**Background**

People who film themselves while walking, cycling or travelling want a camera that follows them and needs no second person. They need a small camera drone with caged propellers that starts from the palm and comes back to it. We will build it for a large consumer-electronics company, which reopens the price every year, so the unit cost must be able to fall without a new design. It is a middle-priced product. Volume is 500,000 a year.

**Goals**

- A flat hand cannot touch a turning propeller from any side.
- It flies without a phone: the user picks a flight mode on the aircraft, sees which is set, and starts it.
- Stills have at least 10 megapixels.
- The view can point from straight down to 60° above the horizon, and stays level while the aircraft leans up to 35° to either side.
- It holds its position indoors, notices obstacles ahead, and finds its way back outdoors by satellite.
- It hovers for 0.27 h (16 minutes) on 42 W.
- Total lift at full power is 3 N, for wind and braking.
- The owner changes the battery without tools, and a worn propeller with one small screwdriver.

**Constraints**

- Ready to fly, it is no larger than 190 × 165 × 50 mm.
- Ready to fly, it weighs 151 g.
- The battery supplies 7.16 V nominal.
- It charges through a standard USB Type-C receptacle at 5 V and up to 3 A.
- It works in dry, dusty air from 0 to 40 °C.
- It still flies after a fall of 1 m onto a hard floor.

The designer's answer:

## What the targets demand

At 151 g the aircraft weighs 1.48 N, so 3 N of lift is twice its weight. Hovering for 0.27 h on 42 W takes 11.3 Wh. Two lithium cells in series give the 7.16 V; at 1.606 Ah they hold 11.5 Wh. There is no spare energy, so every gram shortens the flight.

The worst loads are full lift in flight and the 1 m fall.

## Four discs beside a slim body

| Choice | Option | What settles it |
|---|---|---|
| Lift | One coaxial pair | On its skids the body is 41 mm high. Under the 50 mm limit that leaves 9 mm for two rotors and their guards. Out. |
| | Four rotors on folding arms | Four hinges, and the guards must fold too. Out. |
| | Four fixed rotors at the size limit | Propellers could grow by about 9 mm, to 64.6 mm. Ideal hover power falls 14%, but frame and guards grow heavier. Held in reserve. |
| | **Four fixed 55.6 mm propellers** | 171 × 147 mm overall. Chosen. |
| Steady view | Fixed camera, cropped picture | Cannot look straight down and ahead. Out. |
| | Three motor axes | The aircraft can turn itself; a third motor only adds mass. Out. |
| | **Roll and tilt axes** | Chosen. |

The rotors stand 98.4 mm apart across and 66 mm fore and aft. Their rings merge with the fuselage and with each other, so one moulding carries motors, battery and boards. The rear rotors lean 6° forward.

## Cages that still let the propeller out

A cage closed above and below would trap the propeller. The lower half, a ring with twelve spokes, therefore belongs to the frame, and the upper half is a clip-on guard for each side.

The outer blades sweep from about 0.8 mm below the ring's middle to 4.4 mm above it. Ring and guard rim together cover 2.6 mm below to 5.1 mm above. The tips clear the ring by about 1.8 mm, and the bars and spokes pass about 4 mm or more above and below the blades. That stops a flat hand, not a finger: the inner openings of the guard take a round of about 15.6 mm. Guard and ring therefore need closer bars, so that no child's finger reaches a blade; their spacing has to be worked out, and they cost mass and lift.

Bumpers on the guards reach 4.4 mm ahead of the level camera, so a flat wall meets them first.

## Lift against motor torque

The groups add up to about 169 g, by estimate: battery 52, frame, cover and bezels 47, guards 8, motors and propellers 20, gimbal 16, boards and heat sink 19, sensors and screws 7.

| Axis | Needed | Available |
|---|---|---|
| Front rotor, hover | 0.46 N, 3.7 mN m (estimate) | 3.9 mN m rated |
| Any rotor, full lift | 0.75 N, 6.1 mN m (estimate) | 6.3 mN m peak |
| Roll | 13 g, assumed 10 mm off axis: 1.3 mN m | 3 mN m rated |
| Tilt | 8 g, assumed 5 mm off axis: 0.4 mN m | 1 mN m rated |

The rotors use 1103 outrunners that drive the propellers directly. The centre of mass lies 3 mm ahead of the rotors' middle, which loads the front pair more. In level flight the rear pair may then give only 30/36 of the front pair's lift: 2 × (0.75 + 0.625) = 2.75 N in all. The centre of mass must move back to the rotors' middle, or the front motors must be stronger. Either also eases the front pair's hover torque, which is only 5% under its rating by estimate; the motors' heat has to be measured at 40 °C. Shared evenly, full lift puts 0.75 / 12 = 0.06 N on each spoke, under 2 MPa in bending with both ends held; the fall governs the frame.

## A head that stays level

Both gimbal axes are direct drives, so there is no gear play in the picture. Each runs on two flanged 4 × 7 × 2 bearings. The roll pair is only 3.7 mm apart between centres: head and yoke weigh 0.13 N, and at most 19.8 mm ahead of them that loads each with under 0.8 N. That is little at rest, but a fall multiplies it.

Stops allow ±43° of roll, and tilt from 125° down to 105° up. Four silicone dampers carry the gimbal, and ribs and bosses in the frame stop its mount after 0.7 mm.

## Battery, current and heat

The battery drops in from above and is held by two acetal latches. Each hook catches about 0.6 mm, and a pinch moves it up to 0.95 mm.

Four motors at 5.5 A and 1.4 A for the main board make at most 23.4 A. Three connector blades per pole at 8 A carry 24 A.

The processor gives off 1.8 W through a pad into a finned heat sink above slots in the belly. Windows in the bay's floor let air pass between battery and boards. The battery's own board lies about 4 mm above the cells and the driver board about 4.5 mm below them, and pouch cells seldom stand more than about 60 °C. Both boards need switches and copper that lose less heat, sized by the cells' limit, at a higher price. The cells also warm themselves: 7 A through an assumed 15 mΩ each makes 1.5 W, in 14 minutes about 30 K if no heat escapes. This has to be measured before the boards are sized; if it takes up the limit alone, the cells need less resistance.

## Pieces at 500,000 a year

At this volume hard tooling pays, so no made piece is cut from solid.

| Pieces | Material | Process and what it asks |
|---|---|---|
| Frame; guards; gimbal caps | PA6 | Injection moulding. Tough in a fall, springy enough for clips. The frame's parting follows the rings; two slides hollow the wings. |
| Propellers; yoke, gimbal mount and carrier; fisheye bracket | PA6-GF30 | Injection moulding, for stiffness. |
| Belly cover, bezels, camera shell, battery button | PC-ABS | Injection moulding, with draft; slides for side openings. |
| Battery tray and lid | PC-ABS V0 | Injection moulding, flame-retardant round the cells. |
| Battery latches; light guide | Acetal; PC | Injection moulding. |
| Heat sink, camera back | Aluminium A380 | Die casting, fins drafted. |
| Tilt pins, roll shaft | Stainless steel 304 | Cold heading, then grinding of the seats. |
| Tilt flag; shield can | Stainless steel 304; nickel silver | Stamping. |
| Keypad, dampers | Silicone | Compression moulding. |
| Windows; ranger gasket; thermal pad | PC; foam; silicone | Die cutting. |
| Four boards | FR4 | Etched, placed and reflowed. |

## Bought parts and senses

Motors, bearings, cells, connectors, screws and sensors are bought. The camera module has 12 megapixels. Two fisheye cameras look up and down, a ranger looks at the floor, and a LiDAR looks ahead. A patch antenna sits on a satellite board under the hood. Three keys and a small display serve the user without a phone.

## Leads through moving joints

Each motor's three wires lie under a wide spoke, then in a groove into the fuselage. The camera's 0.9 mm bundle passes through one hollow tilt pin and the hollow roll shaft, both sleeved to a 2.9 mm bore, so it twists instead of bending round the joints.

## Assembly and service

The gimbal, the sensor groups and the battery are built apart. The frame then lies upside down and takes antennas, satellite board, tail sensors and gimbal. Bezels and motors follow, then the driver board and the main board. The main board's leads plug into its open underside before the heat sink covers it. The belly cover closes with six screws; propellers, guards and battery come last.

For a new propeller the owner unclips a guard and undoes two screws.

## Check against the brief

| Target | Verdict |
|---|---|
| 190 × 165 × 50 mm | Met: 171 × 147 × 41 mm |
| 151 g | **Missed**: about 170 g estimated |
| 42 W hover | **Missed**: about 50 W estimated |
| 0.27 h | **Missed**: 11.5 Wh / 50 W = 0.23 h, about 14 minutes |
| 3 N lift | **Missed** in level flight, by estimate: 2.75 N until the centre of mass moves back or the front motors are stronger. The rest is to be tested. By estimate the rotors give 4 × 0.75 = 3 N, but that takes 6.1 of the motors' 6.3 mN m peak, so almost nothing is in hand, and the closer bars cost lift. Measure this first, with them fitted. If it falls short, the motors must be stronger, yet draw no more than 5.5 A each, for the battery's connector has only 0.6 A to spare. |
| Flat hand kept out | Met by the clearances at rest; the bars' give under a push is to be tested. Fingers are not kept out; the closer bars are to be tried with a child-sized test finger |
| View, down to 60° up | Met: 125° down, 105° up |
| Level at 35° lean | Met: ±43°; drag of the leads to be tested |
| 10 megapixels | Met: 12 |
| Use without a phone | Met: keys and display |
| Position, obstacles, return; start and landing on the palm | Sensors fitted; to be tested |
| Battery and propeller change | Met: two latches pinched by hand; two cross-recessed screws, one screwdriver |
| 7.16 V; USB Type-C | Voltage met: 2 × 3.58 V. The receptacle takes 5 V, 3 A, but charging with 1.5 A at 8.6 V needs 12.9 of its 15 W; if the charger loses more than the rest, its current must come down |
| Dusty air, 0 to 40 °C | **Missed** at 40 °C, by estimate: the driver board reaches about 85 °C and the battery's board about 91 °C, close to cells that seldom stand more than about 60 °C. The cells' temperature is to be measured, and the dust that the vents let in is to be tested. At 0 °C cells sag more; whether they still feed full lift has to be measured |
| 1 m fall | To be tested; the gimbal's short bearing span is the worry, and if the races dent, the roll bearings must stand further apart |
| Middle price, falling yearly | Not costed; made and bought parts have to be priced at 500,000 a year before release |

The mass is the root of the power and time misses. A larger battery does not cure it: 0.27 h at 50 W needs 13.5 Wh, and larger cells add mass again. Thinner walls come first, then the larger propellers held in reserve; for full lift these need about 6.1 × 64.6 / 55.6 = 7.1 mN m, and so stronger motors.

To reach 151 g the walls would have to give up 169 − 151 = 18 g, and whatever the closer bars add. Of the 55 g in frame, cover, bezels and guards, about 25 g is rings, spokes and guards, by estimate, which leaves 30 g of wall. Without 18 g of that, walls of about 1.1 mm would shrink to under 0.5 mm, too thin to mould at this length. At 0.8 mm they save about 8 g, so 161 g and the closer bars is the best they can reach. Would the buyer accept that or, if the fall forbids it, 170 g or more, 50 W or more and 14 minutes or less?

The model that follows has none of the changes named above yet, and its release waits for them and, on mass, power and time, for the buyer's answer.

design.py (build123d, millimetres) builds the pieces and their assembly, and ends with product, the parts list, where each made piece names the folder of its shop programs. Its other words: bodies: what moves as one, the first standing still; joins: how the copies of a body hold; joints: a tree, each at 0 in the pose drawn; holds_by: the pair that keeps a setting, or hand, or load; stops: copies that meet at the end of a range; cables: drawn only; order: each copy with the way it comes from, and how far; show: about six seconds of the product at work; yearly: how many are made in a year; spec: the ratings, loads, sizes and flows of such a product; drives: what moves each axis; tools: tool points with their payload; balances: it walks, flies, swims or balances. Part 1 of 3:

FILE: design.py
"""Caged camera quadcopter: one-piece frame, four rotors under clip-on guards, two-axis gimbal, top-loading battery."""
import functools
import math

from build123d import *


# ---------------------------------------------------------------- rotors (r, z from the middle of a ring)
ROTOR_X, ROTOR_Y, RING_Z = 49.2, 33, 21.2
LEAN_OUT, LEAN_REAR = 1.3, 6
FRONT, REAR = -1, 1
RING = [(29.3, -2.6, 0.8), (31, -2.6, 1.2), (34.3, 1.3, 1.2), (33, 2.9, 1), (30.2, 0.5, 3)]
DUCT_R, DUCT_WAIST = 30, -1.5
DUCT_FLARE = [(-14, 3.6), (-9, 1.7), (-5, 0.4), (0, 0), (4, 0.7), (8, 2.7), (13, 6)]  # height over the waist, widening
SPOKE = [(6, -9.3, 1.7), (27.4, -4.3, 1.7), (29.1, -2.3, 3.2), (30.3, -0.9, 3.6), (32.7, 0.9, 1.1)]  # r, top, depth
SPOKE_W, SPOKES = (1.1, 0.8), 12
BEAM_W, BEAM_EXTRA, CHANNEL_W, CHANNEL_ROOF, BRIDGE_R = (3.4, 3), 0.4, (1.3, 1.5), 0.8, 22.5
SEAT_Z, HUB_BOTTOM = -9, -11.5
HUB = [(0, HUB_BOTTOM), (6.4, HUB_BOTTOM, 1.2), (7.4, -9.6, 0.6), (7.1, -7.6, 0.3), (6.4, -7.6), (6.1, SEAT_Z), (0, SEAT_Z)]
MOTOR_CIRCLE, MOTOR_SCREW_Z, MOTOR_ANGLES = 6.6, -10.3, (60, 180, 300)
MOTOR_D, MOTOR_H = 13.2, 10.6
PROP_D = 55.6
PROP_HUB_D, PROP_HUB_H, PROP_SCREW_GAP, PROP_SCREW_Z, MOTOR_SHAFT_D = 9.6, 3.6, 5.2, 2.2, 1.5
BLADE = [(3.6, 2, -2, 1.7, 27, 1.2), (7, 3.2, -4.4, 1.8, 28, 1.1), (12, 3.6, -6.2, 0.9, 27, 1.05), (17, 3.8, -7, 0.2, 23, 1),
         (19.5, 5.2, -7, 0.1, 21, 1), (22, 7.1, -6.6, 0.1, 19, 1), (24, 6.5, -5.8, 0, 18, 1), (26, 3.4, -4.3, -0.3, 17, 1),
         (27.9, 0.4, -2.1, -0.6, 16, 1)]  # r, leading edge, trailing edge, height, pitch angle, thickness
BLADE_NOSE, BLADE_TAIL, BLADE_EDGE, CAMBER = 0.8, 1.4, 0.35, 0.04  # a round nose and a short taper to the trailing edge, on a wall that fills

# ---------------------------------------------------------------- guards
HOOPS = [(18.3, 12.3), (28.2, 11.5)]  # radius, top
HOOP_H, HOOP_W, BAR_W = 2.2, (1.45, 0.9), (1.35, 1.05)
ARM = [(1.5, 10.4, 2.3), (18.3, 10.02, 2.38), (28.4, 9.18, 2.42)]  # r, underside, height
STRUT = [(28, 9.4, 1.9), (29.3, 8.6, 2.3), (33.1, 5.35, 2.2), (34.2, 4.4, 1.9, 1.5), (35.5, 4.08, 0.82, 2.6)]  # a fourth size spreads the foot
RIM = [(34.5, 5.1, 0.5), (36.45, 5, 0.7), (36.1, 2.9, 0.5), (34.9, 2.9, 0.4)]
RIM_R, RIM_PARTING, WAIST_R = 35.45, 4.5, 14.8
CLIP = [(34.85, 4.4), (36.1, 4.2), (35.4, 0.4, 2), (34.3, -1.2, 0.3), (33.35, 0.45), (33.35, 0.8), (34.05, 0.8), (34.1, 1.8)]
CLIP_TAB = [(34.45, 4.3), (36.25, 4.1), (35.65, 0.2, 2), (35.15, -1.2, 0.2), (34.5, -1.2, 0.2)]
CLIP_W, CLIP_GAP, CATCH = (3.65, 1.5), 6.8, [(33.2, 0.86), (35, 0.86), (35, -2), (32.9, -2)]
CLIP_ANGLES = {FRONT: 68, REAR: 111}
STRUT_ANGLES = (-47, 60)
FOOT = [(20.5, -28.6), (23.4, -27.7), (5, -38.3), (-0.5, -38.6), (-1.5, -37.4), (-19.9, -37, 3), (-19.9, -28.2), (-14, -28.2)]
FOOT_Z = (4.2, 5.4)
BUMPER = [(25.6, -25.4), (5, -45.4, 2), (-0.3, -45.4, 2), (-0.6, -33)]
BUMPER_WINDOWS = [[(1.1, -38.4, 0.4), (1.1, -42.2, 0.3), (5, -38.2, 0.3)], [(1.6, -44, 0.4), (4.4, -44, 0.6), (7.4, -41, 0.3), (6.1, -38.9, 0.3)],
                  [(7.3, -37.8, 0.3), (8.6, -39.9, 0.3), (14.6, -34, 0.2)]]

RING_TOP, GUARD_PEG_X, GUARD_PEG_D = 2.48, -17.6, 1.5

# ---------------------------------------------------------------- fuselage
WALL, DRAFT, GAP = 1, 1, 0.15
SHUT_DRAFT = 3.5  # where a mould's halves shut on each other
SEAM_Z, BELLY_Z, SIDE_X = 13, 3, 19.2
FUSELAGE = [(-76, 38, 11.4, 17.5, 2.3), (-63, 39, 11.6, 18.1, 2.15), (-51, 39.9, 11.9, 18.6, 2.2), (-44, 40.4, 12.1, 18.9, 1.1), (-35, 40.8, 12.3, SIDE_X, 1.1),
            (-25, 41, 12.4, SIDE_X, 1.15), (-10, 40.6, 12.4, SIDE_X, 1.15), (15, 39.2, 12.3, SIDE_X, 1.15), (41, 36.6, 11.8, SIDE_X, 1.15), (50, 35.3, 10.6, 18.5, 1.15),
            (58, 34.2, 8.6, 16.6, 1.15), (63, 33.2, 7, 14.4, 1.3), (67, 31.8, 5.5, 11, 1.5)]  # y, top, half width of the crown, half width, wall
SIDE_VIEW = [(-67.9, SEAM_Z), (-70.6, 15.3), (-72.9, 27.2, 4.5), (-57, 35.1, 20), (-47.7, 41.2), (-47.7, 46), (60, 46), (65, 32, 8), (65.7, 27, 20), (65, SEAM_Z)]
TAIL_INSIDE = [(-80, 0), (-80, 46), (58.8, 46), (63.7, 31.6, 8), (64.1, 27), (64.3, 0)]
BELLY = [(-53, 8.5, 9, 18.3, 11.4), (-47, 5.2, 11.6, 18.6, 9.4), (-36, 3.2, 13.4, 19, 7.7), (-26, BELLY_Z, 13.6, 19, 7.5), (14, BELLY_Z, 13.6, 19, 7.5),
         (31, 4, 13.6, 19, 7.5), (41, 5.1, 13.4, 19, 8.8), (50, 6, 12.6, 18.25, 9.8), (58, 6.8, 11.4, 16.35, 10.5), (63, 7.8, 9.6, 14.15, 11),
         (67, 9.2, 7, 10.75, 11.7)]  # y, bottom, half width of the bottom, half width at the seam, height of the chine
BELLY_SIDE = [(-51, SEAM_Z), (-49, -1), (58, -1), (64.6, 9, 6), (65, SEAM_Z)]
BELLY_MOUTH = [(-16.1, -60), (16.1, -60), (15.7, -50.4, 2.7), (9.4, -47.9, 8.7), (-9.4, -47.9, 8.7), (-15.7, -50.4, 2.7)]
SKID_X, SKID = 12.2, [(-38.5, 4.2), (-33.5, 0, 4), (22.5, 0, 4), (27.5, 4.4)]
FIN_X, FIN = 11.7, [(42, 5.9), (47, 0, 4), (59, 0, 3), (62.2, 8.8)]
RIB_PITCH, RIB_W, RIB = 2.75, 1, [(-45, 4.9), (-36, 2.2, 30), (22, 2.1, 40), (38, 5.1)]
BELLY_SLOTS = [(0.5, -26, 3), (0.5, 4.5, 19.5), (1.5, -26, -15), (1.5, -13.5, 19.5)]  # across in rib pitches, from y, to y
GRILLE_X, GRILLE_Y, GRILLE_PITCH, GRILLE_ROWS, SLOT_W = (6.9, 9.6), 0, 5.4, 5, 1.6
VENT_Y, VENT_PITCH, VENTS, VENT_L, VENT_H = -38, 9.5, {-1: 7, 1: 4}, 6.2, 1.7  # so many on the left and on the right
KEYS_Y, KEY_L, KEY_H, KEY_Z = (0, 16.6, 25.4), 7.4, 2.8, 10.3
KEY_PROUD, KEY_WEB, KEY_SKIRT = 0.45, (-1.04, -1.9), (0.8, 0.4)  # from the flank: the keys' tops, the web's faces; a skirt's width and thickness
KEY_SWITCH_X, KEY_SWITCH_REACH, KEY_SWITCH_Z = 14.4, 2.1, 11.4  # the side switches on the main board
RANGER_Y, RANGER_SLOT = 42, (6.2, 3.2)
RANGER_PANE, RANGER_PANE_T, RANGER_Z, RANGER_GAP, RANGER_EYES = (8, 5), 0.5, 6.05, 0.68, 2.4
GASKET_T, GASKET_HOLE = 1, 1.5  # squeezed to the ranger's gap
CHEEK, CHEEK_Y = [(8.6, 39), (10.8, 33.6, 2), (13.4, 32), (19, 31.6), (19, 39)], -53.6  # ribs in the corners of the hood
WING_TOP, WING_BOTTOM, WING_FACE, WING_SEAM = 4.05, -8, -36.8, -34.6  # from the middle of a front ring
BEZEL_X, GUSSET_X = -30.2, -14.8
GUSSET = [(5, -30, -2.3, -32.4, 5, -29.1, 1.8, 1.5), (19, -33, -0.4, -38.5, 5.1, -30, 3.4, 2.2), (25.5, -36, -0.1, -44.5, 4.4, -30, 3.6, 2.2),
          (33.5, -40, -1, -45, 2.2, -30, 1.6, 2.2)]  # from the middle of a rear ring: y, the tail's side, the underside there, and three points of the top
WING_END = [(-3.6, WING_TOP, 3), (1.5, 1), (1.5, -2.6), (-6, WING_BOTTOM, 5)]
PANE_Z, PANE_T, PANE_LEDGE = (-6.5, 2.4), 1, 0.7
DISPLAY_PANE = [(-27.8, PANE_Z[0], 2), (-4.6, PANE_Z[0], 2.8), (-4.2, PANE_Z[1], 2.4), (-27.8, PANE_Z[1], 2),
                (-27.8, 0.2), (-27.2, -0.3), (-27.2, -1.5), (-27.8, -2)]
LIDAR_PANE = [(-27.4, PANE_Z[0], 2.3), (-10.1, PANE_Z[0], 1), (-10.1, PANE_Z[1], 1), (-27.4, PANE_Z[1], 2.3)]
EMITTER_PANE = [(-8.5, PANE_Z[0] + 0.1, 1), (-4.6, PANE_Z[0] + 0.1, 2.6), (-4.1, PANE_Z[1] - 0.1, 2.2), (-8.5, PANE_Z[1] - 0.1, 1)]
FISHEYE_Y, FISHEYE_D, FISHEYE_L, FISHEYE_Z = 58.3, 8.6, 7.5, (11.8, 27.8)  # the lower and the upper camera's back
USB_SIZE, USB_Y = (8.94, 7.4, 3.26), 65  # USB Type-C receptacle
USB_SCREWS, USB_EAR = [(-8.2, 61.2), (8.2, 61.2)], (3.8, 0.8)  # its ears' width and thickness

# ---------------------------------------------------------------- inside the fuselage
SCREW_D, PILOT_D, CLEAR_D, BOSS_D, HEAD_ROOM_D = 1.4, 1.1, 1.6, 3.3, 3.1
BOARD_T, MAIN_Z, DRIVER_Z, SATELLITE_Z = 0.8, 9.9, 14.2, 33.5
MAIN_SCREWS = [(side * x, y) for side in (-1, 1) for x, y in ((14, -25.2), (13, 36.2))]
DRIVER_SCREWS = [(-11.4, -21.4), (11.4, -21.4), (0, 26.5)]  # the first two flank the battery's header
SATELLITE_SCREWS = [(-10.4, -38.5), (10.4, -38.5)]
CARRIER_SCREWS, CARRIER_Z, CARRIER_T = [(x, y) for x in (-14.6, 14.6) for y in (-37.5, -29.2)], 16.3, 1.1
LIMIT_RIBS_Y, LIMIT_X, LIMIT_PLAY = (-43, -33.4), 13.3, 0.7  # ribs and bosses stop the gimbal's mount before a damper can pull out
BRACKET_SCREWS, BRACKET_Z, BRACKET_T = [(-10, 55.2), (10, 55.2)], 17.3, 1.1
BELLY_SCREWS, BELLY_SCREW_Z = [(side * x, y) for x, y in ((12.5, -42.5), (15.3, -10.5), (14.3, 31.5)) for side in (-1, 1)], 5.3
COLLAR_D, COLLARS_Z = 4.6, (3.8, 3.2, 3.8)  # round each row's heads
SINK_Z, SINK_T, SINK_FINS, SINK_FIN_Z, SINK_PILOT_D = 7.2, 1, 5, 4.8, 1.25
PROCESSOR_Y, PROCESSOR_W, PROCESSOR_H, PAD_T = -9, 12, 1.2, 0.7  # the pad is squeezed to 0.5
CAN_Y, CAN_SIZE, CAN_T, CAN_CORNER = 12, (20, 18, 1.5), 0.2, 1
PATCH_Y, PATCH_SIZE = -38, (15, 15, 2)
WIRE_Y, PHASE_X, PHASE_PITCH = 8, 14.6, 3.8  # where the motors' wires are soldered
WIRE_D, GROOVE_W, INLET_Y, INLET_Z = 0.62, (2, 2.2), 15, (16.2, 17.4)  # where they enter the fuselage
GROOVE = [(-14.9, 27.2, -2.3), (-19.6, 26.2, -1), (-24.2, 22.6, -1), (-30, ROTOR_Y - INLET_Y, -1)]  # from a ring's middle: x, y toward the waist, roof
MAIN_FRONT, MAIN_BACK, MAIN_SIDE = -35.2, 49.4, 16
SOCKETS = {"camera": (0, -32), "roll": (-6.4, -31.6), "tilt": (6.4, -31.6), "display": (-11.6, -32), "lidar": (11.6, -32), "satellite": (-6.4, -26.8), "drivers": (-13.9, 22),
           "upper fisheye": (-7.2, 46.4), "usb": (0, 46.4), "lower fisheye": (7.2, 46.4)}  # under the main board, where they lie open until the heat sink goes on
SATELLITE_SOCKET, DRIVER_SOCKET, SOCKET_H = (-6, -33.4), (0, 22), 1.3
AERIAL_SIZE, AERIAL_X, AERIAL_Y = (6, 13, 0.2), 6.4, 26.6  # the foils, and their sockets under the main board
AERIALS = [Pos(-17.8, -36, 17.6) * Rot(0, 90.6, 0),  # lengthwise in the hood's left flank, and upright in the tail's right one
           Pos(15.4, 57, 19.9) * Rot(0, 0, 17.7) * Rot(0, -90.6, 0) * Rot(0, 0, 90)]

# ---------------------------------------------------------------- battery
BAY = [(17.7, -26.2, 2), (17.7, 20, 40), (16.7, 43.6, 3), (12.8, 49.3, 4)]
BAY_Z = 18.6
FLOOR_WINDOWS = [(1.2, 13.4, -12.6, 3), (1.2, 13.4, 5.4, 21), (3.2, 13.4, 23.4, 33), (1.2, 10, 35.4, 46.6)]  # from x, to x, from y, to y
LID = [(22, -27.2), (22, 42.2), (15.8, 50.1, 4), (0, 51.3, 60), (-15.8, 50.1, 4), (-22, 42.2), (-22, -27.2)]
LID_Z, LID_SLOPE, FLANGE_T = 27.8, 4, 1
TRAY_WALL, LID_DEPTH, CASE_ROUND = 0.9, 0.9, 0.5  # the lid's wall is that share of the fuselage's; the radius of the case's inside corners
LID_REAR_Y, LID_REAR_R = 49.7, 150  # the inside of the lid's rear wall
BUTTON_AT, BUTTON_SIZE, LIGHTS_X, LIGHT_D = (5, -17.3), (8.8, 6.2), (-11, -8.3, -5.6, -2.9), 1.2
LIGHT_PLAY = 0.16  # the light guide's four pegs find their holes at the scatter of two mouldings; clear glue fills it
LATCH_Y, LATCH_TOP = 7.6, 33.6
LEAF_X, LEAF_T, LEAF_Y, LEAF_Z, LATCH_TRAVEL = 15.55, 0.85, 24, (28.8, 32), 0.95
HOOK_X, HOOK_Y, HOOK_Z, CATCH_Z, CATCH_PLAY = 18.15, 2.6, 22.4, 26, 0.25
CELL_SIZE, CELL_Y = (28, 61, 5.6), 14.5
GAUGE_Z, GAUGE_SCREWS = 34.6, [(-12.2, -21.8), (12.2, -21.8)]
GAUGE_FRONT, GAUGE_PROP = -24.2, (2.2, -18)  # its front edge, and the post that bears the button's push
TAB_X, TAB_Y, LEAD_X = 8.7, -22, 5.2  # the cells' tabs and the pack's leads on the gauge board
SIGNAL_LEADS = [(2.3, -22.9), (2.3, -21.2), (-2.3, -22.9)]  # data, thermistor and clock
THERMISTOR_SIZE, THERMISTOR_X, THERMISTOR_Y = (3.6, 6, 0.5), -10, 8  # the gauge's thermistor lies on the upper cell, clear of the board's heat
THERMISTOR_PITCH, THERMISTOR_LANDS_Y = 1.8, -8.8  # its leads, and their holes in the gauge board
PLUG_Y, PLUG_SIZE, BLADES, BLADE_PITCH = -22, (18.6, 4.4), 9, 2

# ---------------------------------------------------------------- gimbal (from the point where its axes cross)
GIMBAL_Y, GIMBAL_Z = -63, 21.6
HEAD = [(-11, 7.6, 3.9, 4.6, 7.4, 4), (-10.3, 8.1, 4.2, 4.9, 7.9, 4.2), (2.5, 8.85, 6.2, 6.3, 10.1, 1.6)]  # y, half width, its height, half top, half height, corner
HEAD_BACK = [HEAD[-1], (4.2, 8.4, 5.6, 5.9, 9.2, 1.6), (6.4, 7, 4.2, 4.8, 6.8, 1.6)]
GLASS_D, GLASS_Y, GLASS_T = 12.5, -9.5, 0.6
HOUSING_R, HOUSING_X, CAP_X, CAP_T = 8.3, (9.15, 11.8), 13.1, 0.65
YOKE_ARM = [(9.2, 3), (9.2, 10.6, 4), (6.2, 13.8, 3)], [(11.7, 3), (11.7, 11.6, 6), (7.5, 16, 4)]  # inside, outside
ARM_H, CUP_R, CUP_Y = 4.2, 10, (13.9, 20.5)
BEARING_SIZE, BEARING_FLANGE, TILT_BEARING_X, ROLL_BEARINGS_Y, HUB_D = (4, 7, 2), (8.2, 0.6), 8.6, (16.9, 20.6), 8.7
PIN_BORE, PIN_HEAD, TILT_PIN_L, ROLL_SHAFT_L, BOND_GAP = 3.2, (5, 0.4), 4.3, 8.2, 0.04  # the bores pass the leads' plugs lengthwise
TILT_PIN_X = TILT_BEARING_X + BEARING_SIZE[2]
PIN_FLATS, PIN_SLOT = 4.4, (1, 0.8)  # a tilt pin's flats clock the flag or the rotor, and its slot sits on a key in the camera's shell
TILT_MOTOR, ROLL_MOTOR = (8.5, 9.5, 9.8, 13.2), (8.75, 14.8, 15.2, 17.7)  # bore and outside of the inner and the outer ring
MOUNT_Y, DAMPER_NECK, DAMPER_BARB, MOUNT_T = (20.9, 22), 2.2, 0.7, 1.1
DAMPERS = [(side * x, y) for side in (-1, 1) for x, y in ((13.1, 17), (9.4, 31.2))]
LEAD_D, LEAD_GROOVE, LEAD_WINDOW = (0.9, 0.6), (10.3, 1.6), (11.5, 13.6, 3)  # the camera's and the motors' leads; floor and width of their groove in an arm; their window
FIN_PITCH, FIN_W, FINS = 2.1, 1.1, 6
ROLL_RANGE, TILT_RANGE, LUG_ANGLE = 43, (-125, 105), 12
FLAG_R, FLAG_W, FLAG_T, FLAG_ANGLE = 6.35, 3, 0.3, -90 - sum(TILT_RANGE) / 2  # the tilt stop; its swing is centred on the nose
SLEEVE_D = (2.9, 3.16)


# ================================================================ shapes that the pieces are built from
def outline(points):
    """A closed wire in XY through corners (x, y) or (x, y, radius)."""
    spots, runs = [Vector(*p[:2]) for p in points], []
    for k, p in enumerate(points):
        here = spots[k]
        back, on = (spots[k - 1] - here).normalized(), (spots[(k + 1) % len(spots)] - here).normalized()
        half, radius = math.radians(back.get_angle(on)) / 2, p[2] if len(p) > 2 else 0
        reach = radius / math.tan(half)
        runs.append((here + back * reach, here + (back + on).normalized() * (radius / math.sin(half) - radius), here + on * reach) if radius else (here,))
    edges = []
    for run, following in zip(runs, runs[1:] + runs[:1]):
        edges += [Edge.make_three_point_arc(*run)] if len(run) > 1 else []
        edges.append(Edge.make_line(run[-1], following[0]))
    return Wire(edges)


def grown(points, by):
    """The corners of an outline that lies so much further out."""
    spots, out = [Vector(*p[:2]) for p in points], []
    turn = math.copysign(1, sum(a.cross(b).Z for a, b in zip(spots, spots[1:] + spots[:1])))
    for k, p in enumerate(points):
        a, b = (spots[k] - spots[k - 1]).normalized(), (spots[(k + 1) % len(spots)] - spots[k]).normalized()
        moved = spots[k] + Vector(a.Y + b.Y, -a.X - b.X) * (turn * by / (1 + a.dot(b)))
        radius = p[2] if len(p) > 2 else 0
        out.append((moved.X, moved.Y, radius and max(radius + by * turn * math.copysign(1, a.cross(b).Z), 0.1)))
    return out


def oblong(x0, x1, y0, y1, radius=0):
    return [(x0, y0, radius), (x1, y0, radius), (x1, y1, radius), (x0, y1, radius)]


def both_sides(points):
    """A whole outline from its right half."""
    return points + [(-p[0], *p[1:]) for p in reversed(points)]


def ruled(sections):
    """A solid with straight flanks from each section to the next; those that are flat are true planes."""
    return Solid(Shell([Face(Wire.make_polygon([edge @ 0 for edge in face.outer_wire().order_edges()]))
                        if face.geom_type == GeomType.BSPLINE and len(face.edges()) == 4 and face.is_planar else face for face in Solid.make_loft(sections, True).faces()]))


def stack(levels, at=Location()):
    """A solid through outlines at heights: (corners, z)."""
    return ruled([at * Pos(0, 0, z) * outline(points) for points, z in levels])


def prism(points, z0, z1, draft=0, at=Location()):
    """An outline at z0, drawn to z1 and narrowing by the draft."""
    if not draft:
        return at * Solid.extrude(Face(Pos(0, 0, z0) * outline(points)), (0, 0, z1 - z0))
    return stack([(points, z0), (grown(points, -abs(z1 - z0) * math.tan(math.radians(draft))), z1)], at)


def spun(points, at=Location(), angle=360):
    """A section (r, z) turned about z."""
    return at * Solid.revolve(Face(Plane.XZ.location * outline(points)), angle, Axis.Z)


def peg(d, z0, z1, draft=0, at=Location()):
    """A round of diameter d at z0 that narrows toward z1 by the draft."""
    return spun([(0, z0), (d / 2, z0), (d / 2 - abs(z1 - z0) * math.tan(math.radians(draft)), z1), (0, z1)], at)


def bar(stations, widths, crown=0.2):
    """A bar through stations (point on its wide face, height up or down to its narrow, crowned face); its flanks keep their draft along z."""
    run = stations[-1][0] - stations[0][0]
    across, sections = Vector(-run.Y, run.X).normalized(), []
    for point, height, *spread in stations:
        (wide, narrow), tip = (across * w * math.prod(spread) / 2 for w in widths), point + Vector(0, 0, height)
        edge = tip - Vector(0, 0, math.copysign(crown, height))
        sections.append(Wire([Edge.make_line(point - wide, point + wide), Edge.make_line(point + wide, edge + narrow),
                              Edge.make_three_point_arc(edge + narrow, tip, edge - narrow), Edge.make_line(edge - narrow, point - wide)]))
    return ruled(sections)


def radial(place, angle, rows, way=1):
    """Stations of a bar that runs out from a rotor's axis: rows (r, z, height)."""
    return [((place * Rot(0, 0, angle) * Pos(r, 0, z)).position, way * height, *spread) for r, z, height, *spread in rows]


def even(rows, count):
    """Rows at even steps, on curves that pass through the given ones and never overshoot them."""
    steps = [b[0] - a[0] for a, b in zip(rows, rows[1:])]
    rates = [[(v - u) / h for u, v in zip(a, b)] for a, b, h in zip(rows, rows[1:], steps)]
    slopes = [rates[0], *([2 * p * q / (p + q) if p * q > 0 else 0 for p, q in zip(a, b)] for a, b in zip(rates, rates[1:])), rates[-1]]
    out = []
    for i in range(count):
        s, k = i * sum(steps) / (count - 1), 0
        while k < len(steps) - 1 and s > steps[k]:
            s, k = s - steps[k], k + 1
        t, h = s / steps[k], steps[k]
        out.append([(1 + 2 * t) * (1 - t) ** 2 * a + t * (1 - t) ** 2 * h * p + t * t * (3 - 2 * t) * b + t * t * (t - 1) * h * q
                    for a, b, p, q in zip(rows[k], rows[k + 1], slopes[k], slopes[k + 1])])
    return out


def section(y, curves):
    """A symmetric section across the fuselage from the curves (lists of control points x, z) of its right half."""
    left = [[(-x, z) for x, z in reversed(curve)] for curve in reversed(curves[1:])]
    whole = [*curves, [curves[-1][-1], left[0][0]], *left]
    return Wire([Edge.make_bezier(*(Vector(x, y, z) for x, z in curve)) for curve in whole])


def paired(shapes):
    """The shapes of the right side with their mirror images."""
    return [*shapes, *(shape.mirror(Plane.YZ) for shape in shapes)]


ALONG_X = Plane.YZ.location  # outlines (y, z), drawn along x
ALONG_Y = Plane.XZ.location  # outlines (x, z), drawn toward the nose


def rotor(end, side=1):
    """The middle of a rotor's ring; its z is the rotor's axis."""
    return Pos(0, 0, RING_Z) * Rot(LEAN_REAR * (end == REAR), 0, 0) * Pos(side * ROTOR_X, end * ROTOR_Y) * Rot(0, side * LEAN_OUT, 0)


def widest(y):
    """The height at which the fuselage is widest: it follows the rings."""
    return RING_Z + 0.5 + max(y, 0) * math.tan(math.radians(LEAN_REAR - 1))


def fuselage_sections(depth):
    sections = []
    for y, top, crown, half, wall in even(FUSELAGE, 30):
        inset, mid = wall * depth, widest(y)
        top, crown, half, drop = top - inset, crown - inset / 3, half - inset, 1.1 + max(y - 10, 0) / 55
        shoulder = (half - 0.55, (top + 2 * mid) / 3 + 0.5)
        sections.append(section(y, [[(-crown, top - drop), (0, top + drop), (crown, top - drop)],
                                    [(crown, top - drop), (crown + 0.55 * (half - crown), top - drop - 1.4), (half - 1.2, (top - drop + shoulder[1]) / 2 - 0.5), shoulder],
                                    [shoulder, (half - 0.15, (shoulder[1] + mid) / 2), (half, mid)],
                                    [(half, mid), (half - 0.22 + 0.4 * depth, SEAM_Z - 1 - depth)]]))
    return sections


@functools.cache
def fuselage(depth=0):
    """The upper fuselage: its skin (0), the room inside it (1), or a body between the two."""
    return Solid.make_loft(fuselage_sections(depth))


def belly_sections(inset):
    sections = []
    for y, bottom, flat, half, knee in even(BELLY, 30):
        bottom, flat, half = bottom + inset, flat - inset / 3, half - inset * 1.05
        chine = (half - 0.9, knee + inset / 6)
        sections.append(section(y, [[(-flat, bottom), (flat, bottom)], [(flat, bottom), (chine[0] - 0.7, bottom + 0.2), chine], [chine, (half + 0.17, SEAM_Z + 1 + inset / 6)]]))
    return sections


@functools.cache
def belly(inset=0):
    """The belly's skin, or a body so far inside it."""
    return Solid.make_loft(belly_sections(inset))


def duct(end, wider=0):
    """The air round a rotor: a bell mouth above and below, which keeps clear of the fuselage."""
    place = rotor(end) * Pos(0, 0, DUCT_WAIST)
    return Solid.make_loft([Pos(0.8 * flare, 0, rise) * place * Rot(0, 0, -end * 30) * Wire.make_circle(DUCT_R + flare + wider) for rise, flare in even(DUCT_FLARE, 9)])


def wing_outline(root):
    return [(root - 2.6, 13), (root + 0.7, WING_TOP, 5.5), *WING_END, (root - 2.6, WING_BOTTOM)]


def bezel_outline(end=0, root=0):
    """The mouth of a wing; its outer end is drawn in, and its root let out, by so much."""
    return [(BEZEL_X - 0.9 * root, WING_TOP + 0.9, 1), (BEZEL_X + 4, WING_TOP, 8), *((x - end * share, *rest) for (x, *rest), share in zip(WING_END, (0, 1, 1, -0.3))), (BEZEL_X - 0.9 * root, WING_BOTTOM, 1.5)]


def apron(end, stations, reach):
    """The blend between the fuselage's side and a ring, through stations (y, where the side is, how far the blend climbs it)."""
    return stack([([(root - 2.4, climb), (root + 0.9, min(1.8, climb * 0.7), climb / 2), (reach, 0.9), (reach, -1.7), (root + 0.7, -2.3, 4), (root - 1.6, -8)], -y)
                  for y, root, climb in stations], rotor(end) * ALONG_Y)


def waisted(points, place):
    """A cutter that leaves a rounded edge."""
    return stack([(grown(points, out), z) for z, out in ((-9, 1.6), (-2.4, 0.7), (-1.2, 0.2), (0, 0.03), (1.2, 0), (2, 0.5), (9, 1.6))], place)


def bosses(spots, z0, z1, d=BOSS_D):
    """Screw bosses that end at z0 and widen toward their root at z1."""
    return [peg(d, z0, z1, -0.6, Pos(x, y)) for x, y in spots]


def holes(spots, z0, z1, d=PILOT_D, draft=0.5):
    return [peg(d, z0, z1, draft, Pos(x, y)) for x, y in spots]


def blade_plate(profile, x, root, tip):
    """A rib or fin along the fuselage: its side view (y, z), thicker at its root than at its lowest edge."""
    low, high = min(p[1] for p in profile), max(p[1] for p in profile)
    wedge = [(x - tip / 2, low - 0.1), (x + tip / 2, low - 0.1), (x + root / 2, high + 0.1), (x - root / 2, high + 0.1)]
    return prism(profile, x - root, x + root, at=ALONG_X) & prism(wedge, -80, 80, at=ALONG_Y)


WAIST = Pos(ROTOR_X, 0, RING_Z) * Rot(LEAN_REAR / 2, LEAN_OUT, 0)  # between the two rings of the right side
LID_PLANE = Pos(0, 0, LID_Z) * Rot(LID_SLOPE, 0, 0)
KEY_PLANE = Pos(18.1, 0, 7.5) * Rot(0, 9.35, 0) * ALONG_X * Pos(0, KEY_Z - 7.5)  # on the belly's right flank, z outward
GIMBAL = Pos(0, GIMBAL_Y, GIMBAL_Z)
BACKWARD = Rot(-90, 0, 0)  # z toward the tail
FLIP = Rot(180, 0, 0)


# ================================================================ frame
@functools.cache
def blends():
    """The right wing, and the blends between the fuselage and the rings."""
    front, side = rotor(FRONT), SIDE_X - ROTOR_X
    with BuildPart() as blend:
        add(stack([(wing_outline(side - 1.5), -WING_FACE), (wing_outline(side), 4)], front * ALONG_Y))
        post = [(16, -71.9), (17.4, -71.9), (18.1, -69.9, 1.6), (18.9, -69.75), (18.9, -68), (16, -68)]
        add(stack([(grown(post, -0.2), 14.4), (post, 23), (grown(post, -0.1), 26.4)]))
        add(apron(FRONT, [(5, side, 7.5), (30, side, 7.5)], -17))
        add(apron(REAR, [(-30, side, 7.5), (-5, side, 6.5)], -17))
        add(stack([([(inner, crest), (knee, shelf, 2.5), (-21, rim), (GUSSET_X, 0.9), (GUSSET_X, -1.7), (root + 0.7, under, 3), (root - 1.6, -8)], -y)
                   for y, root, under, inner, crest, knee, shelf, rim in GUSSET], rotor(REAR) * ALONG_Y))
        add([duct(FRONT), duct(REAR)], mode=Mode.SUBTRACT)
        add(waisted([(-30.8, -12.4, 2.2), (-18.2, 0, 2), (-30.8, 12.4, 2.2)], WAIST), mode=Mode.SUBTRACT)
        add(waisted([(-32.2, 24.3, 5), (-14, 31.2), (-10, 40), (-42, 40)], rotor(REAR)), mode=Mode.SUBTRACT)
    return blend.part


def fingers(end):
    """Angle and sideways offset of the guard's fingers on one ring."""
    return [(0, -CLIP_GAP / 2), (0, CLIP_GAP / 2), (end * CLIP_ANGLES[end], 0)]


@functools.cache
def rings():
    """The two rings of the right side, with their spokes and motor seats."""
    web = [(-21.2, 0, 1.5), (-16, -5.6), (0, -1.4), (16, -5.6), (24.2, -10.4), (20.6, 0, 9), (24.2, 10.4), (16, 5.6), (0, 1.4), (-16, 5.6)]
    beam = [(r, top, depth + BEAM_EXTRA) for r, top, depth in SPOKE]
    channel = [(5.2, -10.25, 5), (SPOKE[1][0], SPOKE[1][1] - CHANNEL_ROOF, 5), (30.4, -3.1, 5), (32.6, -2.3, 5)]
    with BuildPart() as side:
        add([spun(RING, rotor(FRONT)), spun(RING, rotor(REAR))])
        add(stack([(grown(web, -0.9), -1.3), (web, 0.9), (grown(web, -0.35), 1.7)], WAIST))
        add([prism(CATCH, -offset - 1.5, -offset + 1.5, at=rotor(end) * Rot(0, 0, angle) * ALONG_Y) for end in (FRONT, REAR) for angle, offset in fingers(end)], mode=Mode.SUBTRACT)
        add(peg(GUARD_PEG_D + 0.15, 3, -0.6, DRAFT, WAIST * Pos(GUARD_PEG_X, 0) * Rot(-LEAN_REAR / 2, -LEAN_OUT, 0)), mode=Mode.SUBTRACT)
        for end in (FRONT, REAR):
            place = rotor(end)
            add(spun(HUB, place))
            add([bar(radial(place, angle, SPOKE, -1), SPOKE_W) if angle % 120 else bar(radial(place, angle, beam, -1), BEAM_W) for angle in range(0, 360, 360 // SPOKES)])
            bridges = [prism(oblong(BRIDGE_R - 0.45, BRIDGE_R + 0.45, -1.2, 1.2), -7.2, -5.5, -DRAFT, place * Rot(0, 0, angle)) for angle in (0, 120 * end)]
            add([bar(radial(place, angle, channel, -1), CHANNEL_W) - bridges for angle in (0, 120, 240)], mode=Mode.SUBTRACT)
            seat = [(0, -13), (1.75, -13), (1.35, MOTOR_SCREW_Z), (0.8, MOTOR_SCREW_Z), (0.85, -8), (0, -8)]
            add([spun(seat, place * Rot(0, 0, angle) * Pos(MOTOR_CIRCLE / 2, 0)) for angle in MOTOR_ANGLES], mode=Mode.SUBTRACT)
            add(peg(2.1, -13, -8.5, 4, place * Rot(0, 0, -120 * end) * Pos(5.1, 0)), mode=Mode.SUBTRACT)  # way of the motor's wires
    return side.part


def over_seam(inset, low, high=22, draft=0.6):
    """The plan of the battery's top, drawn in by so much, between two heights over its sloping seam."""
    return prism(grown(LID, -inset), 22, 46, draft) & prism(oblong(-30, 30, -40, 60), low, high, at=LID_PLANE)


def bay():
    """The room that the battery takes."""
    return prism(both_sides(BAY), 44, BAY_Z, 0.6) + over_seam(0.1, 0, draft=-0.6)


def wing_pocket(wall=1.1):
    """The room behind the right bezel."""
    return prism(grown(bezel_outline(), -1.05), 40, 13, 0.6, rotor(FRONT) * ALONG_Y) - duct(FRONT, wall)


def bezel_room():
    """What the right bezel takes from the wing."""
    return prism(oblong(BEZEL_X - 0.1, 4, WING_BOTTOM - 0.6, WING_TOP + 5), -WING_SEAM, 45, -DRAFT, rotor(FRONT) * ALONG_Y)


def catch_windows():
    """Openings in the bay's floor under the ledges that hold the battery's latches; they lean where the core shuts on the bay's steel."""
    lean, half = (CATCH_Z - SEAM_Z + 1) * math.tan(math.radians(SHUT_DRAFT)), HOOK_Y + 0.4
    return paired([stack([(oblong(16, HOOK_X + 0.25, -half - lean, half + lean), SEAM_Z - 1), (oblong(16 + lean, HOOK_X + 0.13, -half, half), CATCH_Z)])])


def bay_pockets():
    """They core out the rear and the front wall of the battery's bay, under the ledges of its seam."""
    rear, front = both_sides([(13.6, 50, 3), (15.8, 46.7, 0.4), (17.5, 46.7, 0.4), (16.6, 53)]), oblong(-12.2, 12.2, -30, -26.9, 0.6)
    return [prism(points, BAY_Z - WALL - 1, top, 0.6) for points, top in ((rear, 29.6), (front, 24.9))]


def floor_windows():
    """They let air pass between the battery and the boards."""
    return paired([prism(oblong(*window, 2.5), BAY_Z - WALL - 1, BAY_Z + 1) for window in FLOOR_WINDOWS])


def groove(end):
    """Points on the roof of the groove under the blend between a ring and the fuselage."""
    return [(rotor(end) * Pos(x, -end * y, z)).position for x, y, z in GROOVE]


def wire_ways(end):
    """A motor's wires lie in a groove under the blend and down the flank, and enter over a tongue of the belly cover."""
    y, half = end * INLET_Y, GROOVE_W[1] / 2
    return [bar([(point, -5) for point in groove(end)], GROOVE_W), prism(oblong(18.45, 21, y - half, y + half), INLET_Z[0], groove(end)[-1].Z + 0.1, 0.6),
            prism(oblong(16, 21, y - half - 0.15, y + half + 0.15), SEAM_Z - 1, INLET_Z[1], DRAFT)]


def wing_passages():
    """Ways from the gimbal's room into the wings."""
    return paired([prism(oblong(15, 20.6, -49.6, -47.2, 0.4), SEAM_Z - 1, 19, DRAFT)])


def hood_ribs():
    """The cheeks in the hood's corners, and the ribs over the gimbal's mount."""
    limit = GIMBAL_Z + MOUNT_T / 2 + LIMIT_PLAY
    return paired([prism(CHEEK, -CHEEK_Y - 1, -CHEEK_Y + 1, at=ALONG_Y) & prism(oblong(7, 20, CHEEK_Y - 0.4, CHEEK_Y + 0.4), 31, 40, -0.6),
                   *(prism(oblong(LIMIT_X, 20, y - 0.35, y + 0.35), limit, 42, -0.6) for y in LIMIT_RIBS_Y)])


def aerial_lands():
    """Flats on the inside of the flanks; they run up into the wall, so that the core draws."""
    short, long = (size / 2 + 0.2 for size in AERIAL_SIZE[:2])
    return [prism(oblong(-14, short, -long, long), 0, -1.5, -DRAFT, AERIALS[0]), prism(oblong(-short, short, -13, long), 0, -1.5, -DRAFT, AERIALS[1])]


@functools.cache
def frame_room():
    """The inside of hood, tail and the space under the battery's bay, less the bosses that hang into it."""
    with BuildPart() as room:
        add(fuselage(1))
        add(prism(TAIL_INSIDE, -25, 25, at=ALONG_X), mode=Mode.INTERSECT)
        add(prism(grown(LID, WALL), BAY_Z - WALL, 45, -0.6), mode=Mode.SUBTRACT)
        add(bosses(SATELLITE_SCREWS, SATELLITE_Z + BOARD_T, 42) + bosses(CARRIER_SCREWS, CARRIER_Z + CARRIER_T, 42, 3.1)
            + bosses(BRACKET_SCREWS, BRACKET_Z + BRACKET_T, 42, 3.1) + bosses(USB_SCREWS, BRACKET_Z, 42, 3.1), mode=Mode.SUBTRACT)
        add(hood_ribs(), mode=Mode.SUBTRACT)
        add(aerial_lands(), mode=Mode.SUBTRACT)
    return room.part


def make_frame():
    floor, usb = BAY_Z - WALL, USB_SIZE[0] / 2 + 0.25
    pilots = [(MAIN_SCREWS, MAIN_Z + BOARD_T), (DRIVER_SCREWS, DRIVER_Z + BOARD_T), (SATELLITE_SCREWS, SATELLITE_Z + BOARD_T),
              (CARRIER_SCREWS, CARRIER_Z + CARRIER_T), (BRACKET_SCREWS, BRACKET_Z + BRACKET_T), (USB_SCREWS, BRACKET_Z)]
    lips = spun([(4.6, 30.6), (7.4, 30.6), (7.2, 32.6), (5.4, 35.3, 0.4), (4.9, 35.3, 0.3)], Pos(0, FISHEYE_Y)) - prism(oblong(-1.9, 1.9, 49, 67), 30, 37, -8)
    lips -= prism(oblong(-9, 9, -9, 9), 0, 3, at=Pos(0, FISHEYE_Y, 35.1) * Rot(-8, 0, 0))
    with BuildPart() as frame:
        add(fuselage() - prism(oblong(-80, -51.2, 0, 14.3), -25, 25, at=ALONG_X))
        add([*paired([blends()]), lips])
        add(prism(SIDE_VIEW, -60, 60, at=ALONG_X), mode=Mode.INTERSECT)
        add(paired([bezel_room()]), mode=Mode.SUBTRACT)
        add(paired([rings()]))
        add([frame_room(), bay(), *paired([wing_pocket()])], mode=Mode.SUBTRACT)
        add(bosses(MAIN_SCREWS, MAIN_Z + BOARD_T, floor + 0.3) + bosses(DRIVER_SCREWS, DRIVER_Z + BOARD_T, floor + 0.3))
        add([peg(FISHEYE_D + 0.3, 30, 37, -DRAFT, Pos(0, FISHEYE_Y)),
             *(hole for spots, z in pilots for hole in holes(spots, z - 0.2, z + 4.1)),
             *catch_windows(), *bay_pockets(), *wing_passages(), *floor_windows(), prism(grown(plug_outline(), 0.3), floor - 1, BAY_Z + 1),
             prism(oblong(-usb, usb, 62, 68), SEAM_Z - 1, BRACKET_Z + GAP, DRAFT)], mode=Mode.SUBTRACT)
        add(paired(wire_ways(FRONT) + wire_ways(REAR)), mode=Mode.SUBTRACT)
    return frame.part


def belly_openings():
    """What goes through the belly's flanks: scooped vents on both sides, keys on the right."""
    def vent(side, y):
        slot = oblong(y - VENT_L / 2, y + VENT_L / 2, KEY_Z - VENT_H / 2, KEY_Z + VENT_H / 2, 0.8)
        scoop = oblong(y - VENT_L / 2 - 0.9, y + VENT_L / 2 + 0.9, KEY_Z - 1.9, KEY_Z + 1.7, 1.5)
        return stack([(grown(slot, -0.04), side * 16.4), (slot, side * 17.9), (scoop, side * 18.8), (grown(scoop, 0.06), side * 21)], ALONG_X)

    vents = [vent(side, VENT_Y + k * VENT_PITCH) for side, count in VENTS.items() for k in range(count)]
    return vents + [prism(grown(key_outline(y), 0.1), 16.9, 21, -1, ALONG_X) for y in KEYS_Y]


def key_outline(y):
    return oblong(y - KEY_L / 2, y + KEY_L / 2, KEY_Z - KEY_H / 2, KEY_Z + KEY_H / 2, 0.9)


def ranger_outline(size=RANGER_PANE, radius=1):
    return oblong(-size[0] / 2, size[0] / 2, -size[1] / 2, size[1] / 2, radius)


RANGER_SEAT = Pos(0, RANGER_Y, RANGER_Z)


def make_belly_cover():
    inside = [(-60, SEAM_Z + 3), (-60, -1), (56.8, -1), (63.6, 9.3, 5), (64.1, SEAM_Z + 3)]
    slots = [(side * k * RIB_PITCH, y0, y1) for k, y0, y1 in BELLY_SLOTS for side in (-1, 1)]
    slots += [(side * x, GRILLE_Y + k * GRILLE_PITCH, GRILLE_Y + (k + 1) * GRILLE_PITCH - 1) for x in GRILLE_X for k in range(GRILLE_ROWS) for side in (-1, 1)]
    with BuildPart() as cover:
        add(belly())
        add(prism(BELLY_SIDE, -25, 25, at=ALONG_X), mode=Mode.INTERSECT)
        add(prism(BELLY_MOUTH, SEAM_Z + 1, 0, -SHUT_DRAFT), mode=Mode.SUBTRACT)
        add(paired([blade_plate(SKID + [(20, 6), (-36, 6)], SKID_X, 2.6, 1.7), blade_plate(FIN, FIN_X, 2.4, 1.4)]))
        add(paired([blade_plate([(SKID[0][0] - 1, 4.3), (SKID[1][0], 2.3), (SKID[2][0], 2.3), (SKID[3][0] + 1, 4.5)], SKID_X, 5, 1.8),
                    blade_plate([(FIN[0][0] - 1, 5.8), (FIN[1][0], 4.6), (FIN[2][0] - 1, 5.8), (FIN[2][0] + 0.5, 9.4), (FIN[0][0] - 1, 9.4)], FIN_X, 5, 1.7)]))  # they blend into the belly
        add([peg(COLLAR_D - 0.2, COLLARS_Z[k // 2], 6, -2, Pos(x, y)) for k, (x, y) in enumerate(BELLY_SCREWS)])
        add([blade_plate(RIB + [(30, 6), (-40, 6)], k * RIB_PITCH, RIB_W + 0.15, RIB_W - 0.1) for k in range(-3, 4)])
        add(spun([(0, 4.2), (5.9, 4.2, 0.5), (6.4, 8.6), (0, 8.6)], Pos(0, FISHEYE_Y - 0.2)))
        add(belly(WALL) & prism(inside, -25, 25, at=ALONG_X), mode=Mode.SUBTRACT)
        add([peg(4.4, SINK_Z, 3.4, -DRAFT, Pos(x, y)) & belly(WALL / 2) for x, y in BELLY_SCREWS])
        add(paired([prism(oblong(16.95, 18.05, y - 1.1, y + 1.1), 5, SEAM_Z + 1.1, 0.5) & belly(WALL / 2) for y in (-33.25, -23.75, 36)]))  # locating tabs
        add(paired([prism(oblong(18.05, 18.95, y - 1, y + 1), SEAM_Z - 0.4, INLET_Z[0], 0.5) for y in (-INLET_Y, INLET_Y)]))  # tongues under the motors' wires
        add(prism(oblong(-USB_SIZE[0] / 2, USB_SIZE[0] / 2, USB_Y - 0.95, USB_Y - 0.08), SEAM_Z - 0.4, BRACKET_Z - USB_SIZE[2] - GAP, DRAFT))  # bears the USB socket
        add(prism(grown(ranger_outline(), 1), -0.3, 0.7, DRAFT, RANGER_SEAT))
        add([spun([(0, 1), (HEAD_ROOM_D / 2 + 0.1, 1), (HEAD_ROOM_D / 2, BELLY_SCREW_Z), (CLEAR_D / 2, BELLY_SCREW_Z), (CLEAR_D / 2, SINK_Z + 1), (0, SINK_Z + 1)], Pos(x, y))
             for x, y in BELLY_SCREWS], mode=Mode.SUBTRACT)
        add([prism(oblong(x - SLOT_W / 2, x + SLOT_W / 2, y0, y1, 0.5), 2.5, 5.6, DRAFT) for x, y0, y1 in slots], mode=Mode.SUBTRACT)
        add(belly_openings(), mode=Mode.SUBTRACT)
        add([prism(grown(ranger_outline(), 0.06), 0, 2, -DRAFT, RANGER_SEAT), prism(ranger_outline(RANGER_SLOT, 1.5), 0.1, -2, -DRAFT, RANGER_SEAT)], mode=Mode.SUBTRACT)
        add(spun([(0, 3), (5.3, 3), (5, 5), (FISHEYE_D / 2 + GAP, 5.4), (FISHEYE_D / 2 + GAP + 0.1, 11), (0, 11)], Pos(0, FISHEYE_Y)), mode=Mode.SUBTRACT)
    return cover.part

def make_keypad():
    """Each key hangs on a thin skirt and has a pip for its switch; four feet bear on the main board's edge, so that no push peels the web."""
    (face, back), (skirt, thin) = KEY_WEB, KEY_SKIRT
    first, last, reach = KEYS_Y[0], KEYS_Y[-1], KEY_L / 2 + skirt + 0.75
    with BuildPart() as pad:
        add(prism(oblong(first - reach - 0.75, last + reach + 0.75, -2.9, 2.8, 0.8), face, back, at=KEY_PLANE))
        add([prism(grown(key_outline(y), skirt), 16, 21, at=ALONG_X) & prism(oblong(-40, 40, -9, 9), back + thin, 1, at=KEY_PLANE) for y in KEYS_Y], mode=Mode.SUBTRACT)
        add([prism(key_outline(y), 16, 21, at=ALONG_X) & prism(oblong(-40, 40, -9, 9), back + thin / 2, KEY_PROUD, at=KEY_PLANE) for y in KEYS_Y])
        add([peg(1.2, KEY_SWITCH_X + KEY_SWITCH_REACH + 0.05, 17.1, -5, ALONG_X * Pos(y, KEY_SWITCH_Z - 0.3)) for y in KEYS_Y])
        foot = [(MAIN_SIDE, MAIN_Z - 0.2), (16.9, MAIN_Z - 0.2), (17.1, MAIN_Z + 1.7), (16.7, MAIN_Z + 1.7), (MAIN_SIDE, MAIN_Z + BOARD_T)]
        add([prism(foot, -y - 0.6, -y + 0.6, at=ALONG_Y) for y in (first - reach, first + reach, KEYS_Y[1] - reach, last + reach)])
    return pad.part


# ================================================================ guards
def clip_finger(place, angle, offset):
    """One finger that hooks under a ring."""
    at = place * Rot(0, 0, angle)
    return prism(CLIP, -6, 6, at=at * ALONG_Y) & prism(finger_outline(offset), 30, 38, at=at * ALONG_X)


def finger_outline(offset, top=4.45):
    return [(offset - CLIP_W[1] / 2, -1.9), (offset + CLIP_W[1] / 2, -1.9), (offset + CLIP_W[0] / 2, top), (offset - CLIP_W[0] / 2, top)]


BUMPER_SECTION = [(34.95, 0), (48, 0), (48, 2.8), (38, FOOT_Z[1] - 0.05), (34.95, FOOT_Z[1] - 0.05)]


def cage(end):
    """The hoops, arms and struts over one rotor, with its share of the rim."""
    place, struts = rotor(end), [0, 120, 240, *(end * angle for angle in STRUT_ANGLES)]
    turn, last = math.degrees(math.asin(ROTOR_Y / (RIM_R + WAIST_R))), 123 if end == REAR else 52
    waist = Pos((RIM_R + WAIST_R) * math.cos(math.radians(turn)), -end * ROTOR_Y)
    star = [(r * math.cos(math.radians(a + k)), r * math.sin(math.radians(a + k)), *rest) for a in (0, 120, 240) for r, k, *rest in ((4.4, -5), (4.4, 5), (0.75, 60, 4))]
    arm = ARM + STRUT[1:]
    with BuildPart() as part:
        add([spun([(r - HOOP_W[0] / 2, top - HOOP_H, 0.3), (r + HOOP_W[0] / 2, top - HOOP_H, 0.3), (r + HOOP_W[1] / 2, top, 0.3), (r - HOOP_W[1] / 2, top, 0.3)], place * Rot(0, 0, 90))
             for r, top in HOOPS])
        add([bar(radial(place, angle, arm), BAR_W) for angle in struts[:3]] + [bar(radial(place, angle, STRUT), BAR_W) for angle in struts[3:]])
        add(prism(star, ARM[0][1] - 0.15, ARM[0][1] + ARM[0][2] + 0.08, 2, place))
        add([spun(RIM, place * Rot(0, 0, -turn if end == REAR else -last), last + turn),
             spun([(RIM_R + WAIST_R - r, *rest) for r, *rest in RIM], place * waist * Rot(0, 0, 180 - turn if end == REAR else 186), turn - 6)])
        add([bar(radial(place, angle, [(32.3, 6.4, 6.4 - RING_TOP), (33.3, 5.6, 5.6 - RING_TOP), (35.3, 4.4, 1)], -1), (0.9, 0.75), 0.1)
             for angle in (0, end * STRUT_ANGLES[0], *[120] * (end == REAR))])  # feet that stand on the ring
    return part.part


@functools.cache
def guard():
    front = rotor(FRONT)
    knot = [(21.6, -3), (24.3, -2.8), (23.7, 0, 9), (24.3, 2.8), (21.6, 3)]
    pad = [(-22, 0, 0.8), (-17.6, -3.6, 0.8), (-15.4, -0.9, 2), (-12.5, -0.35), (-12.5, 0.35), (-15.4, 0.9, 2), (-17.6, 3.6, 0.8)]
    post = [(0, -0.3), (GUARD_PEG_D / 2 - 0.05, -0.3, 0.3), (GUARD_PEG_D / 2, 1.8), (1.2, 1.8), (1.3, 4.4), (0, 4.4)]
    with BuildPart() as bumper:
        add(stack([(grown(BUMPER, -0.2), -0.1), (BUMPER, 3), (grown(BUMPER, -0.12), 5.5)], front))
        add(prism(grown(BUMPER, -1.35)[:3] + [(-3, -37.6), (-3, -20), (21, -20)], -1, FOOT_Z[0] + 0.1, 1, front) & peg(2 * 38.75, -2, 6, at=front), mode=Mode.SUBTRACT)
        add(spun(BUMPER_SECTION, front), mode=Mode.INTERSECT)
        add(stack([(grown(FOOT, -0.1), FOOT_Z[0]), (FOOT, RIM_PARTING + 0.2), (grown(FOOT, -0.3), FOOT_Z[1])], front) - peg(2 * 34.75, 3, 7, at=front))
        add([prism(window, 6, -1, at=front) for window in BUMPER_WINDOWS], mode=Mode.SUBTRACT)
    with BuildPart() as whole:
        add([cage(FRONT), cage(REAR)])
        add(bumper.part)
        add([clip_finger(rotor(end), angle, offset) for end in (FRONT, REAR) for angle, offset in fingers(end)])
        add([prism(CLIP_TAB, -6, 6, at=rotor(end) * ALONG_Y) & prism([(-2.9, -1.4), (2.9, -1.4), (3.9, 4.5), (-3.9, 4.5)], 30, 38, at=rotor(end) * ALONG_X) for end in (FRONT, REAR)])
        add([stack([(grown(knot, -0.35), 0.6), (knot, 4.7), (grown(knot, -0.15), 5.4)], WAIST), stack([(grown(pad, -0.06), 3.9), (pad, 4.7), (grown(pad, -0.12), 5.7)], WAIST)])
        add(bar([((WAIST * Pos(x, 0, 4.15)).position, h) for x, h in ((-16, 1.9), (0, 1.7), (22.4, 1.1))], BAR_W))
        add(spun(post, WAIST * Pos(GUARD_PEG_X, 0) * Rot(-LEAN_REAR / 2, -LEAN_OUT, 0)))
    return whole.part


def make_guard_right():
    return guard()


def make_guard_left():
    with BuildPart() as left:
        add(guard())
        mirror(about=Plane.YZ, mode=Mode.REPLACE)
    return left.part


# ================================================================ propellers and their motors
def mean_line(row):
    """Nose, shoulder, the camber's control point, heel and tail of a blade's section; the propeller turns counter-clockwise."""
    r, lead, trail, height, pitch, _ = row
    middle, front, back = (lead + trail) / 2, lead - BLADE_NOSE, trail + BLADE_TAIL
    return [Vector(r, y, height + (y - middle) * math.tan(math.radians(pitch)) + rise)
            for y, rise in ((lead, 0), (front, 0), (0.6 * front + 0.4 * back, 2 * CAMBER * (front - back)), (back, 0), (trail, 0))]


@functools.cache
def propeller():
    sections = []
    for row in even(BLADE, 15):
        (nose, shoulder, crest, heel, tail), half, edge = mean_line(row), Vector(0, 0, row[5] / 2), Vector(0, 0, BLADE_EDGE / 2)
        ahead = nose + (nose - shoulder) / 3
        sections.append(Wire([Edge.make_bezier(shoulder - half, ahead - half, ahead + half, shoulder + half), Edge.make_bezier(shoulder + half, crest + half, heel + half),
                              *Wire.make_polygon([heel + half, tail + edge, tail - edge, heel - half], close=False).edges(), Edge.make_bezier(heel - half, crest - half, shoulder - half)]))
    blade = Solid.make_loft(sections) & peg(PROP_D, -9, 9, at=Rot(0, 0, 180))
    with BuildPart() as prop:
        add(spun([(0, 0), (PROP_HUB_D / 2, 0), (PROP_HUB_D / 2 - 0.05, PROP_HUB_H, 0.6), (0, PROP_HUB_H)]))
        with PolarLocations(0, 3):
            add(blade)
        with Locations(Pos(0, 0, PROP_HUB_H)), PolarLocations(PROP_SCREW_GAP / 2, 2, 90):
            CounterBoreHole(CLEAR_D / 2, 1.4, PROP_HUB_H - PROP_SCREW_Z)
        Cylinder(MOTOR_SHAFT_D / 2 + 0.02, 2.4, align=(Align.CENTER, Align.CENTER, Align.MIN), mode=Mode.SUBTRACT)
    return prop.part


def make_propeller_ccw():
    return propeller()


def make_propeller_cw():
    with BuildPart() as prop:
        add(propeller())
        mirror(about=Plane.XZ, mode=Mode.REPLACE)
    return prop.part


UP = (Align.CENTER, Align.CENTER, Align.MIN)
DOWN = (Align.CENTER, Align.CENTER, Align.MAX)


def wound_core(bore, outside, height, teeth=9, inward=False):
    """A stator's ring with its wound teeth, from z = 0."""
    ring, depth = (outside - 0.8 if inward else bore + 1), (outside - bore) / 2
    with BuildPart() as core:
        with BuildSketch(Plane.XY.offset(0.3)):
            Circle(outside / 2)
            Circle(bore / 2, mode=Mode.SUBTRACT)
            with PolarLocations((bore / 2 + ring / 2) / 2 - 0.3 if inward else (outside / 2 + ring / 2) / 2 + 0.3, teeth, 180 / teeth):
                Rectangle(abs((bore if inward else outside) - ring) / 2 + 0.6, 0.5, mode=Mode.SUBTRACT)
        extrude(amount=height - 0.6)
        with BuildSketch():
            with PolarLocations((bore + outside) / 4, teeth):
                RectangleRounded(depth - 1, math.pi * (bore + 1) / teeth - 0.6, 0.2)
        extrude(amount=height)
    return core.part


def make_motor_stator():
    with BuildPart() as stator:
        with BuildSketch():
            Circle(2.7)
            with PolarLocations(MOTOR_CIRCLE / 2 - 1, 3, MOTOR_ANGLES[0]):
                SlotOverall(5, 3)
            with PolarLocations(MOTOR_CIRCLE / 2, 3, MOTOR_ANGLES[0]):
                Circle(SCREW_D / 2, mode=Mode.SUBTRACT)
        extrude(amount=2.1)
        Cylinder(2.3, 8.1, align=UP)
        add(Pos(0, 0, 3.3) * wound_core(4.5, 10.8, 4.5))
        Cylinder(MOTOR_SHAFT_D / 2 + 0.03, MOTOR_H, align=UP, mode=Mode.SUBTRACT)
    return stator.part


def make_motor_bell():
    r, bar_t = MOTOR_D / 2, 2.2
    with BuildPart() as bell:
        add(spun([(r - 0.4, 2.6), (r, 2.6), (r, MOTOR_H - 0.9, 0.5), (r - 0.9, MOTOR_H - 0.7), (r - 0.9, MOTOR_H - bar_t), (r - 0.4, MOTOR_H - bar_t)]))
        with BuildSketch(Plane.XY.offset(3.4)):
            with PolarLocations(r - 0.7, 12):
                Rectangle(0.8, 2.2)
        extrude(amount=4.3)
        with BuildSketch(Plane.XY.offset(MOTOR_H)):
            Rectangle(3.8, MOTOR_D)
            Circle(r - 0.6, mode=Mode.INTERSECT)
            with PolarLocations(PROP_SCREW_GAP / 2, 2, 90):
                Circle(SCREW_D / 2, mode=Mode.SUBTRACT)
        extrude(amount=-bar_t)
        add(peg(MOTOR_SHAFT_D, 0.3, MOTOR_H + 2))
    return bell.part


# ================================================================ display, LiDAR and the other sensors
PANE_SEAT = -WING_FACE - PANE_T
SPIGOT_X, SPIGOT_Y, SPIGOT_TIP = (BEZEL_X + 1.3, BEZEL_X + 2.5), (-5.2, 1.6), -WING_SEAM - 1.5  # a bezel's inner spigot
